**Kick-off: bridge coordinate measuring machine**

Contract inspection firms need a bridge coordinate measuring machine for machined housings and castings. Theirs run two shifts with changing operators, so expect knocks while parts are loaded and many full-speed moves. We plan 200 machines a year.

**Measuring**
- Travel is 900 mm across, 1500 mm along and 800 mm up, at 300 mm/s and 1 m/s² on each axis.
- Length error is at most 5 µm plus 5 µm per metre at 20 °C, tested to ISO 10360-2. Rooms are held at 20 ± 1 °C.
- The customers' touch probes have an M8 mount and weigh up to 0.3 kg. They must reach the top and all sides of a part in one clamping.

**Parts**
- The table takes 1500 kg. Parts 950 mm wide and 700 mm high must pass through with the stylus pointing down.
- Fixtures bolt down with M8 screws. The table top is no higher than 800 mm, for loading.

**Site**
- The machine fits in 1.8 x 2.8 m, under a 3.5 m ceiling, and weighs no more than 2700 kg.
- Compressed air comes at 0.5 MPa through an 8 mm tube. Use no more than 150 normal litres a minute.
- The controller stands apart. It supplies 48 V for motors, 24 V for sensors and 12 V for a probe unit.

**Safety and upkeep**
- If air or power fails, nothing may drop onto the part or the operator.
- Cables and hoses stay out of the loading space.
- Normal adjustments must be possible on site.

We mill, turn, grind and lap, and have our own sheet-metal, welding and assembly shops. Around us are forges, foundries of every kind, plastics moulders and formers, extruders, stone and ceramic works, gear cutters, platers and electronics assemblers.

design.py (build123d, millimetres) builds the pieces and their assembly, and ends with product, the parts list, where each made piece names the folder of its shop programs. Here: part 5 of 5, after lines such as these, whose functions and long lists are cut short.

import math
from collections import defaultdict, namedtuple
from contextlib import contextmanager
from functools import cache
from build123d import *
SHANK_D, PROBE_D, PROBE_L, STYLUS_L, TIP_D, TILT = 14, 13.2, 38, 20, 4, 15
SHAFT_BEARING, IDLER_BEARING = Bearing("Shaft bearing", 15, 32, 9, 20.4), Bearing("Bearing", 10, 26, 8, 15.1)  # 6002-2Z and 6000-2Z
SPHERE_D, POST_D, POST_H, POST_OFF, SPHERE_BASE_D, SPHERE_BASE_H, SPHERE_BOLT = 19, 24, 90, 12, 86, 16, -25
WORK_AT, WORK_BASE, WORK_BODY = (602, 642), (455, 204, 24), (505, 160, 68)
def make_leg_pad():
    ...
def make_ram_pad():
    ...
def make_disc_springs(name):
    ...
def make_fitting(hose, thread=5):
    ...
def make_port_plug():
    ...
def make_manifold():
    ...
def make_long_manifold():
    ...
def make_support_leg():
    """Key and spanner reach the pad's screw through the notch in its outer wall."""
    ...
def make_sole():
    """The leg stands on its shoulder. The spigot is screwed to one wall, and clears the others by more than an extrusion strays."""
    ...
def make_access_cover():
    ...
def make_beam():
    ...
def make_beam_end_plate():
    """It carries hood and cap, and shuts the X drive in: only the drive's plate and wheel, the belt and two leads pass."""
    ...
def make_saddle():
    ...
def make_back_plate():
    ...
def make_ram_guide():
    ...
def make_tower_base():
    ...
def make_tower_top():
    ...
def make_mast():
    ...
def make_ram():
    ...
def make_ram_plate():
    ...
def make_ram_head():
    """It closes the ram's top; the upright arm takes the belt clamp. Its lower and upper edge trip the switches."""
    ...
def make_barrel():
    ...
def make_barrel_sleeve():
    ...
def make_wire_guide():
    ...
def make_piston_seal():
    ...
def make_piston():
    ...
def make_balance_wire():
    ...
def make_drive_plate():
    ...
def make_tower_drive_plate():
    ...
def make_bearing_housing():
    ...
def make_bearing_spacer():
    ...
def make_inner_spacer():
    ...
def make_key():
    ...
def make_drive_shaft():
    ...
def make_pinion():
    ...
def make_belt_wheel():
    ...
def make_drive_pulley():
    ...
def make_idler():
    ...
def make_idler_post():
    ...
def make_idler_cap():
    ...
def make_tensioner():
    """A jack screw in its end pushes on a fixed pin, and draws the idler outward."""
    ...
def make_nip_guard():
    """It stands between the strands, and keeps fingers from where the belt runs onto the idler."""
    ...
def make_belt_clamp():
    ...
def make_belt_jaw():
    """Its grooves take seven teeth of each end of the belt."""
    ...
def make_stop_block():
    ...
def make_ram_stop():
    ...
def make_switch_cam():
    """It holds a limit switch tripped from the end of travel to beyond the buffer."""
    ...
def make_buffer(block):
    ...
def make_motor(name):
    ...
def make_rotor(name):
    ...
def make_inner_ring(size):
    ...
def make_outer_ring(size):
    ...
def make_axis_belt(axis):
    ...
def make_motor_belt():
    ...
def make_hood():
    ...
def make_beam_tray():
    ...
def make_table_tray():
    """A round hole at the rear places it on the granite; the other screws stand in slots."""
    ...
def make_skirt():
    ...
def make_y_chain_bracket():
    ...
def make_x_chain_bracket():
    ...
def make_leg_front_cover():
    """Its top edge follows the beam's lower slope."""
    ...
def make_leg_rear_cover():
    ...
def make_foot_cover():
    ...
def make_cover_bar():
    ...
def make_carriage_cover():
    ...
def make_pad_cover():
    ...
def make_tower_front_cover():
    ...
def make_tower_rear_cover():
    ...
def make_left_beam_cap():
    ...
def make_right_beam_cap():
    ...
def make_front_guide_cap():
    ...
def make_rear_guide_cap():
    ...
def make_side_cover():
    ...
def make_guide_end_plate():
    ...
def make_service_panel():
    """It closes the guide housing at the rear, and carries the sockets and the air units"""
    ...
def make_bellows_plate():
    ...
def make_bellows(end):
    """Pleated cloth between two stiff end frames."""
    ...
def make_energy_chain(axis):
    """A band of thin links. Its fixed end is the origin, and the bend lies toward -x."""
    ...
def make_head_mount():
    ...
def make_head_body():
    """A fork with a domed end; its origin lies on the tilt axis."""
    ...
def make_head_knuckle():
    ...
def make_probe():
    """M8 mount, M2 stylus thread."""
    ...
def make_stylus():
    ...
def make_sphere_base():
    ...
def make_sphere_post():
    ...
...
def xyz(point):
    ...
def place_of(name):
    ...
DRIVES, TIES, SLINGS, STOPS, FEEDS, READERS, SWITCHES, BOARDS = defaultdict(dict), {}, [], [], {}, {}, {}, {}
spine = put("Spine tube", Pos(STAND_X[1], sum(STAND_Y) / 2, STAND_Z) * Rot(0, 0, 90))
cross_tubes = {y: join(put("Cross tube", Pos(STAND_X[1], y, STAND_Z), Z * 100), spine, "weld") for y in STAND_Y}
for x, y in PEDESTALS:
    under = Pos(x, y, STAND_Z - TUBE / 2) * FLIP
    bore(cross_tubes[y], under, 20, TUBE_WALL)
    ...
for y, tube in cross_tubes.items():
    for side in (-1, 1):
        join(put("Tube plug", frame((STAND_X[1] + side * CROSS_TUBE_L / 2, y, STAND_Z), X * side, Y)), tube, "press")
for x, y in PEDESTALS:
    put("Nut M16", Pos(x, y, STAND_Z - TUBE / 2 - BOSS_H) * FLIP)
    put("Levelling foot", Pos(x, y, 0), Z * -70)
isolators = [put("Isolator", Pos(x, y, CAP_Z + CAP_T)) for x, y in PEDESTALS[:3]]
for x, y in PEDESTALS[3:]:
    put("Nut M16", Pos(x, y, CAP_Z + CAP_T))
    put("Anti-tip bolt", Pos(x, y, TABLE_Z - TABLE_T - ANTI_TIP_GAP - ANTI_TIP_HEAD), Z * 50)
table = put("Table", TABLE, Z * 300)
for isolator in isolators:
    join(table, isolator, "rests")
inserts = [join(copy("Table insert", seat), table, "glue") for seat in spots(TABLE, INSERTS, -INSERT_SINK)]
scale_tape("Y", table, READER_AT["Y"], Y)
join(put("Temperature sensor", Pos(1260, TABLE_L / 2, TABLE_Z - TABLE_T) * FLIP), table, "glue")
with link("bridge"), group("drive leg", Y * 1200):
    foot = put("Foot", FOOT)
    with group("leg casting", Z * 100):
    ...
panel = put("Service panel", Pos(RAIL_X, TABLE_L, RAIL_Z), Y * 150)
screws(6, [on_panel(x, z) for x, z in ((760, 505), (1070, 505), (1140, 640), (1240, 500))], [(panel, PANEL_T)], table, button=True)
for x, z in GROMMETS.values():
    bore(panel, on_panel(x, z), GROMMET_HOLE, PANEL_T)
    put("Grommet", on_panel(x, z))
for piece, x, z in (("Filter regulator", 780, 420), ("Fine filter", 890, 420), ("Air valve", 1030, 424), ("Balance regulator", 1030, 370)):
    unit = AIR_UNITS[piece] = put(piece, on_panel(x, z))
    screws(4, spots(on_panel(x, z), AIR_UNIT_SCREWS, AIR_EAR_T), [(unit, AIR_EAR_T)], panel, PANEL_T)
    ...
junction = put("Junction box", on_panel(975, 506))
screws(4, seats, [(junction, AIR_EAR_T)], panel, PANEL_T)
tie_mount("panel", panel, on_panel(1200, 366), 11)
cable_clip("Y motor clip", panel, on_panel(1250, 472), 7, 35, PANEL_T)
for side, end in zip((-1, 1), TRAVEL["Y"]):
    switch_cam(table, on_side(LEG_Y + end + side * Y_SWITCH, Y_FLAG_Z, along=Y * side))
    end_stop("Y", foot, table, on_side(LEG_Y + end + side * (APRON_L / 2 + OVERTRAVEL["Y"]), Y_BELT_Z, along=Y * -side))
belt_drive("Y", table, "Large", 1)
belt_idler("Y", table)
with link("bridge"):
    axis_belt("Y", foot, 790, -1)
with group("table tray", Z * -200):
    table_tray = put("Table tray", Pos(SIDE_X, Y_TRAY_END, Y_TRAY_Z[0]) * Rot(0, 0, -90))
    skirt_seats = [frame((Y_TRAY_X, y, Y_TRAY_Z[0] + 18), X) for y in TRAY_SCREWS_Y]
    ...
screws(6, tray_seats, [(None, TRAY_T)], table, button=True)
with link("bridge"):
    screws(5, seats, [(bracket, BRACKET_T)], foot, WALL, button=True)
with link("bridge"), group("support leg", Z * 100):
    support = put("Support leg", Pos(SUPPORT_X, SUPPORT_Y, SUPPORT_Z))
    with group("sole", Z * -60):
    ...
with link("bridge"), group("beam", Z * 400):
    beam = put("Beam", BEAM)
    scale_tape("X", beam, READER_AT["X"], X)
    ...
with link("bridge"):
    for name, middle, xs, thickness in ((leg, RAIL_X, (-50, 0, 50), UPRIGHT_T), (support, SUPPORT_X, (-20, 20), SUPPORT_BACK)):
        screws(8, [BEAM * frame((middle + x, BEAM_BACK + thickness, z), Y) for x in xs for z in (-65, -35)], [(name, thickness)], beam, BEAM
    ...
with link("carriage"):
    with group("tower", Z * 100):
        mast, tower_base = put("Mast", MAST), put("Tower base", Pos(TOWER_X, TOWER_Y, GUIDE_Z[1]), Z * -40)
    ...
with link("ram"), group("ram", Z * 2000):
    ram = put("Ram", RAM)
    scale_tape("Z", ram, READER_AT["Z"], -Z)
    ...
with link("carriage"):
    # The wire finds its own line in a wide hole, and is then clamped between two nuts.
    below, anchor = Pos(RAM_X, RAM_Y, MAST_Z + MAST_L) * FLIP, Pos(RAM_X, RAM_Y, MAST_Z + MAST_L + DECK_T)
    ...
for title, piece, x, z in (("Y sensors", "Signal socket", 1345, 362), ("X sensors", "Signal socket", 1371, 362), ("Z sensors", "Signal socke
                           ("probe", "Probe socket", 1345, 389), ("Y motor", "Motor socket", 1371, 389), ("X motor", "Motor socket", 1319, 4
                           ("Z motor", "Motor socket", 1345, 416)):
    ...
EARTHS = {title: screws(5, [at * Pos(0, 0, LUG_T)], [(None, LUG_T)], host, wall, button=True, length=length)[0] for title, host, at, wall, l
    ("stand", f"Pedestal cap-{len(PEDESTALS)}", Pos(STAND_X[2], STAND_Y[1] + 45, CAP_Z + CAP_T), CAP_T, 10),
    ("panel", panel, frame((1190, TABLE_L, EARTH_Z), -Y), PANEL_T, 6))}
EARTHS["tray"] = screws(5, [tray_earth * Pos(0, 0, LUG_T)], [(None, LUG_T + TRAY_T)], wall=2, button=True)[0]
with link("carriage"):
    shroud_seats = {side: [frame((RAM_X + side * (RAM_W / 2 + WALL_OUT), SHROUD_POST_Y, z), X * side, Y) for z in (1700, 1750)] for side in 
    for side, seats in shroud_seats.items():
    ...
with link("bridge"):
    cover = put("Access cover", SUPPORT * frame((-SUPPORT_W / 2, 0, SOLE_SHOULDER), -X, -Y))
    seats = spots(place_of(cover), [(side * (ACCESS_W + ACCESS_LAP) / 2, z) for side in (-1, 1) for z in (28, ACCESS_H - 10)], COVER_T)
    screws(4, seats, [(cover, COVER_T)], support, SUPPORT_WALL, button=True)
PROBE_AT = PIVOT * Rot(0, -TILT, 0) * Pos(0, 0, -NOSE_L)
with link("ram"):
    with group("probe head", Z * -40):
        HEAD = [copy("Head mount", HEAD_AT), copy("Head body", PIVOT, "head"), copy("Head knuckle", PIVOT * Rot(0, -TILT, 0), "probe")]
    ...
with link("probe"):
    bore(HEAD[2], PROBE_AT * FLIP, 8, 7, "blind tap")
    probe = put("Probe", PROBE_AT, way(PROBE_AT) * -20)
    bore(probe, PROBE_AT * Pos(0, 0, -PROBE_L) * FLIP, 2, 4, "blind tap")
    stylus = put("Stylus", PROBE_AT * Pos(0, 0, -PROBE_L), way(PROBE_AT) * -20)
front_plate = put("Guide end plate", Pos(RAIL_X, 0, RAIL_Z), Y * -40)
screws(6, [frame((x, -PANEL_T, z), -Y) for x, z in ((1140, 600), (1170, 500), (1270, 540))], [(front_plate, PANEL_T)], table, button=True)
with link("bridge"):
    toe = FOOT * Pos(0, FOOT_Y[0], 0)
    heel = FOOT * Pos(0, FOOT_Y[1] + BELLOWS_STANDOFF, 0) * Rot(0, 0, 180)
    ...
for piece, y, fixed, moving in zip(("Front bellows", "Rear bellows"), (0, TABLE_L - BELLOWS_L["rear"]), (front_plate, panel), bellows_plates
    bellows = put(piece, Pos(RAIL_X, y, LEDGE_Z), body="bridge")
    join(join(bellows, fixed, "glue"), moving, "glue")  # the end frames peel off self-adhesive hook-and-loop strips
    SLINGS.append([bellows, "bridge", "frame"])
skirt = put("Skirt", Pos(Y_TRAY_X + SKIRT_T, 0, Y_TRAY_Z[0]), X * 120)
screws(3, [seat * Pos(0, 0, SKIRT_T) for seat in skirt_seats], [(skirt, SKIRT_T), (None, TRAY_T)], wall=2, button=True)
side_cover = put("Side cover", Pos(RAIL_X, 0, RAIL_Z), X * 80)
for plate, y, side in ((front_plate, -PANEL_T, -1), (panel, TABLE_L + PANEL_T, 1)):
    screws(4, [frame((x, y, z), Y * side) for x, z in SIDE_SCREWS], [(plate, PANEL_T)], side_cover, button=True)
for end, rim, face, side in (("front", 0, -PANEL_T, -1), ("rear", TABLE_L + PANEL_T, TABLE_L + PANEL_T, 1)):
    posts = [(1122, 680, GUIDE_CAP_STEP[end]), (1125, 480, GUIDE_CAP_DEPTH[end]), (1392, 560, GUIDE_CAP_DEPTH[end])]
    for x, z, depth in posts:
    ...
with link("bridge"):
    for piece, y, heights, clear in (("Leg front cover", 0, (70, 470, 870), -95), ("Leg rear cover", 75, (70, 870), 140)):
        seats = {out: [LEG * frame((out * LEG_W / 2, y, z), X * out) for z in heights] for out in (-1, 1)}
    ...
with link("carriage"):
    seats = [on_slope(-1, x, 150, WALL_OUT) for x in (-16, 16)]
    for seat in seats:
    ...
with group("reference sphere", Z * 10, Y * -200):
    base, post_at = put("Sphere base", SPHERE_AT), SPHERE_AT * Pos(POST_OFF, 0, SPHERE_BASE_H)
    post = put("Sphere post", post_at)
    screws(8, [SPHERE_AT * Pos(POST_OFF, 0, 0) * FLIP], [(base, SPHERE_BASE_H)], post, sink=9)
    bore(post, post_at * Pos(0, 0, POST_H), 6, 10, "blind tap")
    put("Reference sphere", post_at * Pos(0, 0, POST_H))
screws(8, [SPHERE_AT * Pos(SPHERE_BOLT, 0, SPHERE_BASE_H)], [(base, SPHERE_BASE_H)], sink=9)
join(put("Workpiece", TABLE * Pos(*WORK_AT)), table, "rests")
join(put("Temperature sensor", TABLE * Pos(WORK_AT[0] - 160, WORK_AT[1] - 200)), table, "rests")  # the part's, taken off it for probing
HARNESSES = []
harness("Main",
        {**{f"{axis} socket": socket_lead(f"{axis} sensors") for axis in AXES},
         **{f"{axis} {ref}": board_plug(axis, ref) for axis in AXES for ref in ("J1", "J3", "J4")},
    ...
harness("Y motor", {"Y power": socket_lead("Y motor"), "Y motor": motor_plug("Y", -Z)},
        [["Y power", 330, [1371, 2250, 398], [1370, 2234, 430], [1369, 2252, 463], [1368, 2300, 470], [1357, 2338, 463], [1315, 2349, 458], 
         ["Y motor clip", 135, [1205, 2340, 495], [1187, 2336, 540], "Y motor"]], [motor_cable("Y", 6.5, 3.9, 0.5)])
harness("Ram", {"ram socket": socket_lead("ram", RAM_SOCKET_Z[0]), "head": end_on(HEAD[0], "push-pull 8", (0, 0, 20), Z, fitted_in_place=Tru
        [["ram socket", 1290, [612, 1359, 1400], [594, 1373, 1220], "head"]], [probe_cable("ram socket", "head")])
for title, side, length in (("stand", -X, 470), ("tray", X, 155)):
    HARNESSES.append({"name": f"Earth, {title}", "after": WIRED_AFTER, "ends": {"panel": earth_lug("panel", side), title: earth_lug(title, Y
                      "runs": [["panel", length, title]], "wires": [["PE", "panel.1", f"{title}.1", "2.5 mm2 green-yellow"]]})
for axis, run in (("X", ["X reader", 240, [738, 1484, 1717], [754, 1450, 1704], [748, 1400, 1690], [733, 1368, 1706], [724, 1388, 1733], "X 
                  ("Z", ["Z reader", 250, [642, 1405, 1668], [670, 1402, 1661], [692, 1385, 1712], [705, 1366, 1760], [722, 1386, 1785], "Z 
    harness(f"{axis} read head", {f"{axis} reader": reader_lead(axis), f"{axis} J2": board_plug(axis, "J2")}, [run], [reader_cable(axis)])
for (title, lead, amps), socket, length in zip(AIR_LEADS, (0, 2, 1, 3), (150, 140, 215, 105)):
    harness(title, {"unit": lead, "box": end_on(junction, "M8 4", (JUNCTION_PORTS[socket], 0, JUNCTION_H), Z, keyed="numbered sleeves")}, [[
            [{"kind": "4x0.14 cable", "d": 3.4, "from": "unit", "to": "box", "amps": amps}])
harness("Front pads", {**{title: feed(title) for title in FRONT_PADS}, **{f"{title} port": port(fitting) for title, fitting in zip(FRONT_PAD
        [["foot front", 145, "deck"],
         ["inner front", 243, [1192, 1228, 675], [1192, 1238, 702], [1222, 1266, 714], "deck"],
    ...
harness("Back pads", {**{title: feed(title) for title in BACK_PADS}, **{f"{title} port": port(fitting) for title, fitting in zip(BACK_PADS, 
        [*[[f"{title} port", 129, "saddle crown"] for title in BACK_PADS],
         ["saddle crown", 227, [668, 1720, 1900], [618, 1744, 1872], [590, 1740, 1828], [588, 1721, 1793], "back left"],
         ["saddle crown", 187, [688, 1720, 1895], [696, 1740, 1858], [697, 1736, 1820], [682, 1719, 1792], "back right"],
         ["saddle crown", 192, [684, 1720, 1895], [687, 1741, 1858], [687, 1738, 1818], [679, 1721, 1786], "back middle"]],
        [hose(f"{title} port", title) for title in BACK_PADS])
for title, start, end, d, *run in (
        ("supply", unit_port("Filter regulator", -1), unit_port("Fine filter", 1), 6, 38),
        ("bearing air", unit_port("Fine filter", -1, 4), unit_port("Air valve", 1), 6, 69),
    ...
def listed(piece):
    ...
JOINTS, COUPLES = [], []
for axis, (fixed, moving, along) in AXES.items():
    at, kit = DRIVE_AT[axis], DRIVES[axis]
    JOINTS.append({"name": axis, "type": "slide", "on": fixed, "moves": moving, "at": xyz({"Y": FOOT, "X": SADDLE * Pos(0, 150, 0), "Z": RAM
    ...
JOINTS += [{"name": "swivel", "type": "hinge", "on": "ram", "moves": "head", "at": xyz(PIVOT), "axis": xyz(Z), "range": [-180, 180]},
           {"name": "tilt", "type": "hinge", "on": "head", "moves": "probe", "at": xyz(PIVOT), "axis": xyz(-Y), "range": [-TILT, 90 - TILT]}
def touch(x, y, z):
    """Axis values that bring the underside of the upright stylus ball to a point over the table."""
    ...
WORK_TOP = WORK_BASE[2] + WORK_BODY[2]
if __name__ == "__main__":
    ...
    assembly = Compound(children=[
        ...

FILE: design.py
        *[at * make_read_head() for at in PLACES["Read head"]],  # Read head
        *[at * make_limit_switch() for at in PLACES["Limit switch"]],  # Limit switch
        *[at * make_nut(8, 13, 4) for at in PLACES["Switch nut"]],  # Switch nut
        *[at * make_manifold() for at in PLACES["Manifold"]],  # Manifold
        *[at * make_fitting(6, 10) for at in PLACES["Inlet fitting"]],  # Inlet fitting
        *[at * make_fitting(4) for at in PLACES["Fitting 4"]],  # Fitting 4
        *[at * make_fitting(6) for at in PLACES["Fitting 6"]],  # Fitting 6
        *[at * make_axis_board() for at in PLACES["Axis board"]],  # Axis board
        *[at * make_tie_mount() for at in PLACES["Tie mount"]],  # Tie mount
        *[at * make_cover_bar() for at in PLACES["Cover bar"]],  # Cover bar
        PLACES["Cable clip 23"][0] * make_cable_clip(23),  # Cable clip 23-1
        PLACES["Service panel"][0] * make_service_panel(),  # Service panel-1
        *[at * make_socket(M12_SOCKET) for at in PLACES["Signal socket"]],  # Signal socket
        PLACES["Probe socket"][0] * make_socket(M12_SOCKET),  # Probe socket-1
        *[at * make_nut(M12_SOCKET.neck, M12_SOCKET.nut_flats, SOCKET_NUT_H) for at in PLACES["Socket nut"]],  # Socket nut
        *[at * make_socket(M17_SOCKET) for at in PLACES["Motor socket"]],  # Motor socket

        *[at * make_nut(M17_SOCKET.neck, M17_SOCKET.nut_flats, SOCKET_NUT_H) for at in PLACES["Motor socket nut"]],  # Motor socket nut
        *[at * make_grommet() for at in PLACES["Grommet"]],  # Grommet
        PLACES["Filter regulator"][0] * make_filter_regulator(),  # Filter regulator-1
        PLACES["Pressure gauge"][0] * make_pressure_gauge(),  # Pressure gauge-1
        PLACES["Fine filter"][0] * make_fine_filter(),  # Fine filter-1
        *[at * make_pressure_switch() for at in PLACES["Pressure switch"]],  # Pressure switch
        PLACES["Air valve"][0] * make_air_valve(),  # Air valve-1
        PLACES["Balance regulator"][0] * make_balance_regulator(),  # Balance regulator-1
        PLACES["Junction box"][0] * make_junction_box(),  # Junction box-1
        PLACES["Cable clip 7"][0] * make_cable_clip(7),  # Cable clip 7-1
        *[at * make_switch_cam() for at in PLACES["Switch cam"]],  # Switch cam
        *[at * make_stop_block() for at in PLACES["Stop block"]],  # Stop block
        *[at * make_buffer("Stop block") for at in PLACES["Buffer"]],  # Buffer
        *[at * make_drive_plate() for at in PLACES["Drive plate"]],  # Drive plate
        *[at * make_bearing_housing() for at in PLACES["Bearing housing"]],  # Bearing housing
        *[at * make_inner_ring(IDLER_BEARING) for at in PLACES["Bearing inner ring"]],  # Bearing inner ring
        *[at * make_inner_ring(SHAFT_BEARING) for at in PLACES["Shaft bearing inner ring"]],  # Shaft bearing inner ring
        *[at * make_outer_ring(IDLER_BEARING) for at in PLACES["Bearing outer ring"]],  # Bearing outer ring
        *[at * make_outer_ring(SHAFT_BEARING) for at in PLACES["Shaft bearing outer ring"]],  # Shaft bearing outer ring
        *[at * make_bearing_spacer() for at in PLACES["Bearing spacer"]],  # Bearing spacer
        *[at * make_inner_spacer() for at in PLACES["Inner spacer"]],  # Inner spacer
        *[at * make_drive_shaft() for at in PLACES["Drive shaft"]],  # Drive shaft
        *[at * make_shaft_nut() for at in PLACES["Shaft nut"]],  # Shaft nut
        *[at * make_key() for at in PLACES["Key"]],  # Key
        *[at * make_belt_wheel() for at in PLACES["Belt wheel"]],  # Belt wheel
        *[at * make_drive_pulley() for at in PLACES["Drive pulley"]],  # Drive pulley
        *[at * make_washer("Pulley washer") for at in PLACES["Pulley washer"]],  # Pulley washer
        PLACES["Large motor"][0] * make_motor("Large motor"),  # Large motor-1
        PLACES["Large motor rotor"][0] * make_rotor("Large motor"),  # Large motor rotor-1
        *[at * make_pinion() for at in PLACES["Pinion"]],  # Pinion
        *[at * make_motor_belt() for at in PLACES["Motor belt"]],  # Motor belt
        *[at * make_tensioner() for at in PLACES["Tensioner"]],  # Tensioner
        *[at * make_idler_post() for at in PLACES["Idler post"]],  # Idler post
        *[at * make_idler() for at in PLACES["Idler"]],  # Idler
        *[at * make_idler_cap() for at in PLACES["Idler cap"]],  # Idler cap
        PLACES["Y belt"][0] * make_axis_belt("Y"),  # Y belt-1
        *[at * make_belt_clamp() for at in PLACES["Belt clamp"]],  # Belt clamp
        *[at * make_belt_jaw() for at in PLACES["Belt jaw"]],  # Belt jaw
        PLACES["Table tray"][0] * make_table_tray(),  # Table tray-1
        *[at * make_clinch_nut("Clinch nut") for at in PLACES["Clinch nut"]],  # Clinch nut
        PLACES["Earth nut"][0] * make_clinch_nut("Earth nut"),  # Earth nut-1
        PLACES["Y energy chain"][0] * make_energy_chain("Y"),  # Y energy chain-1
        PLACES["Y chain bracket"][0] * make_y_chain_bracket(),  # Y chain bracket-1
        PLACES["Support leg"][0] * make_support_leg(),  # Support leg-1
        PLACES["Sole"][0] * make_sole(),  # Sole-1
        PLACES["Leg pad"][0] * make_leg_pad(),  # Leg pad-1
        PLACES["Beam"][0] * make_beam(),  # Beam-1
        PLACES["X scale"][0] * make_scale("X"),  # X scale-1
        PLACES["Saddle"][0] * make_saddle(),  # Saddle-1
        *[at * make_port_plug() for at in PLACES["Port plug"]],  # Port plug
        PLACES["Ram guide"][0] * make_ram_guide(),  # Ram guide-1
        *[at * make_ram_pad() for at in PLACES["Ram pad"]],  # Ram pad
        *[at * make_disc_springs("Disc springs") for at in PLACES["Disc springs"]],  # Disc springs
        PLACES["Long manifold"][0] * make_long_manifold(),  # Long manifold-1
        PLACES["Back plate"][0] * make_back_plate(),  # Back plate-1
        *[at * make_beam_end_plate() for at in PLACES["Beam end plate"]],  # Beam end plate
        PLACES["Small motor"][0] * make_motor("Small motor"),  # Small motor-1
        PLACES["Small motor rotor"][0] * make_rotor("Small motor"),  # Small motor rotor-1
        PLACES["Brake motor"][0] * make_motor("Brake motor"),  # Brake motor-1
        PLACES["Brake motor rotor"][0] * make_rotor("Brake motor"),  # Brake motor rotor-1
        PLACES["Nip guard"][0] * make_nip_guard(),  # Nip guard-1
        PLACES["X belt"][0] * make_axis_belt("X"),  # X belt-1
        PLACES["Beam tray"][0] * make_beam_tray(),  # Beam tray-1
        PLACES["X energy chain"][0] * make_energy_chain("X"),  # X energy chain-1
        PLACES["X chain bracket"][0] * make_x_chain_bracket(),  # X chain bracket-1
        PLACES["Mast"][0] * make_mast(),  # Mast-1
        PLACES["Tower base"][0] * make_tower_base(),  # Tower base-1
        PLACES["Tower drive plate"][0] * make_tower_drive_plate(),  # Tower drive plate-1
        *[at * make_ram_stop() for at in PLACES["Ram stop"]],  # Ram stop
        *[at * make_buffer("Ram stop") for at in PLACES["Ram buffer"]],  # Ram buffer
        PLACES["Ram"][0] * make_ram(),  # Ram-1
        PLACES["Z scale"][0] * make_scale("Z"),  # Z scale-1
        PLACES["Ram head"][0] * make_ram_head(),  # Ram head-1
        PLACES["Barrel"][0] * make_barrel(),  # Barrel-1
        PLACES["Piston"][0] * make_piston(),  # Piston-1
        PLACES["Piston seal"][0] * make_piston_seal(),  # Piston seal-1
        PLACES["Seal washer"][0] * make_washer("Seal washer"),  # Seal washer-1
        PLACES["Balance wire"][0] * make_balance_wire(),  # Balance wire-1
        PLACES["Barrel sleeve"][0] * make_barrel_sleeve(),  # Barrel sleeve-1
        PLACES["Ram socket"][0] * make_ram_socket(),  # Ram socket-1
        PLACES["Wire guide"][0] * make_wire_guide(),  # Wire guide-1
        *[at * make_cable_clip(12) for at in PLACES["Cable clip 12"]],  # Cable clip 12
        *[at * make_nut(3, 5.5, 2.4) for at in PLACES["Nut M3"]],  # Nut M3
        *[at * make_washer("Wire washer") for at in PLACES["Wire washer"]],  # Wire washer
        PLACES["Tower top"][0] * make_tower_top(),  # Tower top-1
        PLACES["Z belt"][0] * make_axis_belt("Z"),  # Z belt-1
        PLACES["Board plate"][0] * make_board_plate(),  # Board plate-1
        PLACES["Cable clip 14"][0] * make_cable_clip(14),  # Cable clip 14-1
        *[at * make_cable_clip(19) for at in PLACES["Cable clip 19"]],  # Cable clip 19
        PLACES["Access cover"][0] * make_access_cover(),  # Access cover-1
        PLACES["Head mount"][0] * make_head_mount(),  # Head mount-1
        PLACES["Head body"][0] * make_head_body(),  # Head body-1
        PLACES["Head knuckle"][0] * make_head_knuckle(),  # Head knuckle-1
        PLACES["Ram plate"][0] * make_ram_plate(),  # Ram plate-1
        PLACES["Probe"][0] * make_probe(),  # Probe-1
        PLACES["Stylus"][0] * make_stylus(),  # Stylus-1
        PLACES["Guide end plate"][0] * make_guide_end_plate(),  # Guide end plate-1
        *[at * make_bellows_plate() for at in PLACES["Bellows plate"]],  # Bellows plate
        PLACES["Front bellows"][0] * make_bellows("front"),  # Front bellows-1
        PLACES["Rear bellows"][0] * make_bellows("rear"),  # Rear bellows-1
        PLACES["Skirt"][0] * make_skirt(),  # Skirt-1
        PLACES["Side cover"][0] * make_side_cover(),  # Side cover-1
        PLACES["Front guide cap"][0] * make_front_guide_cap(),  # Front guide cap-1
        PLACES["Rear guide cap"][0] * make_rear_guide_cap(),  # Rear guide cap-1
        PLACES["Leg front cover"][0] * make_leg_front_cover(),  # Leg front cover-1
        PLACES["Leg rear cover"][0] * make_leg_rear_cover(),  # Leg rear cover-1
        PLACES["Foot cover"][0] * make_foot_cover(),  # Foot cover-1
        PLACES["Hood"][0] * make_hood(),  # Hood-1
        PLACES["Left beam cap"][0] * make_left_beam_cap(),  # Left beam cap-1
        PLACES["Right beam cap"][0] * make_right_beam_cap(),  # Right beam cap-1
        PLACES["Pad cover"][0] * make_pad_cover(),  # Pad cover-1
        PLACES["Tower rear cover"][0] * make_tower_rear_cover(),  # Tower rear cover-1
        PLACES["Tower front cover"][0] * make_tower_front_cover(),  # Tower front cover-1
        PLACES["Carriage cover"][0] * make_carriage_cover(),  # Carriage cover-1
        PLACES["Sphere base"][0] * make_sphere_base(),  # Sphere base-1
        PLACES["Sphere post"][0] * make_sphere_post(),  # Sphere post-1
        PLACES["Reference sphere"][0] * make_reference_sphere(),  # Reference sphere-1
        PLACES["Workpiece"][0] * make_workpiece(),  # Workpiece-1
        *[at * make_button_screw(3, 6) for at in PLACES["Button screw M3x6"]],  # Button screw M3x6
        *[at * make_button_screw(4, 6) for at in PLACES["Button screw M4x6"]],  # Button screw M4x6
        *[at * make_button_screw(4, 8) for at in PLACES["Button screw M4x8"]],  # Button screw M4x8
        *[at * make_button_screw(4, 10) for at in PLACES["Button screw M4x10"]],  # Button screw M4x10
        *[at * make_button_screw(4, 12) for at in PLACES["Button screw M4x12"]],  # Button screw M4x12
        *[at * make_button_screw(5, 6) for at in PLACES["Button screw M5x6"]],  # Button screw M5x6
        *[at * make_button_screw(5, 10) for at in PLACES["Button screw M5x10"]],  # Button screw M5x10
        *[at * make_button_screw(5, 12) for at in PLACES["Button screw M5x12"]],  # Button screw M5x12
        *[at * make_button_screw(6, 10) for at in PLACES["Button screw M6x10"]],  # Button screw M6x10
        *[at * make_button_screw(6, 12) for at in PLACES["Button screw M6x12"]],  # Button screw M6x12
        *[at * make_screw(3, 12) for at in PLACES["Screw M3x12"]],  # Screw M3x12
        *[at * make_screw(3, 20) for at in PLACES["Screw M3x20"]],  # Screw M3x20
        *[at * make_screw(4, 8) for at in PLACES["Screw M4x8"]],  # Screw M4x8
        *[at * make_screw(4, 10) for at in PLACES["Screw M4x10"]],  # Screw M4x10
        *[at * make_screw(4, 12) for at in PLACES["Screw M4x12"]],  # Screw M4x12
        *[at * make_screw(4, 16) for at in PLACES["Screw M4x16"]],  # Screw M4x16
        *[at * make_screw(4, 20) for at in PLACES["Screw M4x20"]],  # Screw M4x20
        *[at * make_screw(4, 25) for at in PLACES["Screw M4x25"]],  # Screw M4x25
        *[at * make_screw(4, 30) for at in PLACES["Screw M4x30"]],  # Screw M4x30
        *[at * make_screw(5, 20) for at in PLACES["Screw M5x20"]],  # Screw M5x20
        *[at * make_screw(5, 30) for at in PLACES["Screw M5x30"]],  # Screw M5x30
        *[at * make_screw(5, 45) for at in PLACES["Screw M5x45"]],  # Screw M5x45
        *[at * make_screw(6, 12) for at in PLACES["Screw M6x12"]],  # Screw M6x12
        *[at * make_screw(6, 20) for at in PLACES["Screw M6x20"]],  # Screw M6x20
        *[at * make_screw(6, 25) for at in PLACES["Screw M6x25"]],  # Screw M6x25
        *[at * make_screw(6, 30) for at in PLACES["Screw M6x30"]],  # Screw M6x30
        *[at * make_screw(6, 55) for at in PLACES["Screw M6x55"]],  # Screw M6x55
        *[at * make_screw(8, 20) for at in PLACES["Screw M8x20"]],  # Screw M8x20
        *[at * make_screw(8, 25) for at in PLACES["Screw M8x25"]],  # Screw M8x25
        *[at * make_screw(8, 35) for at in PLACES["Screw M8x35"]],  # Screw M8x35
        *[at * make_set_screw(3, 6) for at in PLACES["Set screw M3x6"]],  # Set screw M3x6
        *[at * make_set_screw(4, 3) for at in PLACES["Set screw M4x3"]],  # Set screw M4x3
        *[at * make_set_screw(5, 5) for at in PLACES["Set screw M5x5"]],  # Set screw M5x5
        *[at * make_set_screw(5, 20) for at in PLACES["Set screw M5x20"]],  # Set screw M5x20
        *[at * make_spacer(3, 8) for at in PLACES["Spacer M3x8"]],  # Spacer M3x8
        *[at * make_spacer(4, 15) for at in PLACES["Spacer M4x15"]],  # Spacer M4x15
        *[at * make_spacer(4, 20) for at in PLACES["Spacer M4x20"]],  # Spacer M4x20
        *[at * make_spacer(4, 25) for at in PLACES["Spacer M4x25"]],  # Spacer M4x25
        *[at * make_spacer(4, 30) for at in PLACES["Spacer M4x30"]],  # Spacer M4x30
        *[at * make_spacer(4, 35) for at in PLACES["Spacer M4x35"]],  # Spacer M4x35
        *[at * make_spacer(4, 50) for at in PLACES["Spacer M4x50"]],  # Spacer M4x50
        *[at * make_spacer(4, 90) for at in PLACES["Spacer M4x90"]],  # Spacer M4x90
        *[at * make_spacer(4, 120) for at in PLACES["Spacer M4x120"]],  # Spacer M4x120
        *[at * make_spacer(4, 150) for at in PLACES["Spacer M4x150"]],  # Spacer M4x150
        *[at * make_spacer(6, 120) for at in PLACES["Spacer M6x120"]],  # Spacer M6x120
    ])

    product = {
        "name": "Bridge coordinate measuring machine 900 x 1500 x 800",
        "yearly": 200,
        "pieces": {piece: listed(piece) for piece in PLACES},
        "bodies": dict(BODIES),
        "joins": JOINS,
        "joints": JOINTS,  # with the stylus pointing down, the table comes before the last 25 mm of Z
        "stops": STOPS,
        "couples": COUPLES,
        "slings": SLINGS,
        "harnesses": HARNESSES,
        "order": ORDER,
        # motor torque x 6 x 0.9 over the pulley's radius of 15.9 mm. The ram's 73 N hang on the air balance (484 mm2 at 0.15 MPa), not on the Z motor.
        # Should that air fail, the Z brake holds 190 N.
        # The head has no brakes, but locks in its ball seats at each step
        "drives": [*[{"joint": axis, "by": DRIVES[axis]["motor"], "rated": rated, "peak": 2.5 * rated, "speed": 300, "brake": axis == "Z"}
                     for axis, rated in (("Y", 150), ("X", 74), ("Z", 74))],
                   {"joint": "swivel", "by": HEAD[:2], "rated": 0.6, "peak": 0.9, "speed": 45, "brake": True},
                   {"joint": "tilt", "by": HEAD[1:], "rated": 0.6, "peak": 0.9, "speed": 45, "brake": True}],
        "tools": [{"on": stylus, "at": xyz(PROBE_AT * Pos(0, 0, -PROBE_L - STYLUS_L)), "payload_kg": 0.3}],
        "carries": [{"on": [table], "newtons": 14700}],
        "show": [{"move": touch(*xyz(post_at)[:2], SPHERE_BASE_H + POST_H + 4 + SPHERE_D), "seconds": 0.8},
                 {"move": {"Z": 150}, "seconds": 0.6},
                 {"move": touch(WORK_AT[0] - 190, WORK_AT[1], WORK_TOP + 80), "seconds": 1.6},
                 {"move": touch(WORK_AT[0] - 190, WORK_AT[1], WORK_TOP), "seconds": 0.4},
                 {"move": touch(WORK_AT[0] - 190, WORK_AT[1], WORK_TOP + 80), "seconds": 0.4},
                 {"move": touch(WORK_AT[0] + 220, WORK_AT[1], WORK_TOP + 80), "seconds": 1.2},
                 {"move": touch(WORK_AT[0] + 220, WORK_AT[1], WORK_TOP), "seconds": 0.4},
                 {"move": {"Z": 400, "X": 330, "swivel": -180, "tilt": 90 - TILT}, "seconds": 1.6},
                 {"move": {"X": 0, "Y": 0, "Z": 0, "swivel": 0, "tilt": 0}, "seconds": 1.8}],
        "spec": {"grams": 2350000,
                 "flows": [{"of": "air", "bar": 4, "in": xyz(place_of(Y_AIR[0]) * Pos(0, 0, 5)), "out": xyz(place_of(Y_AIR[2][0]) * Pos(0, 0, 5)), "bore": 3}]},
    }
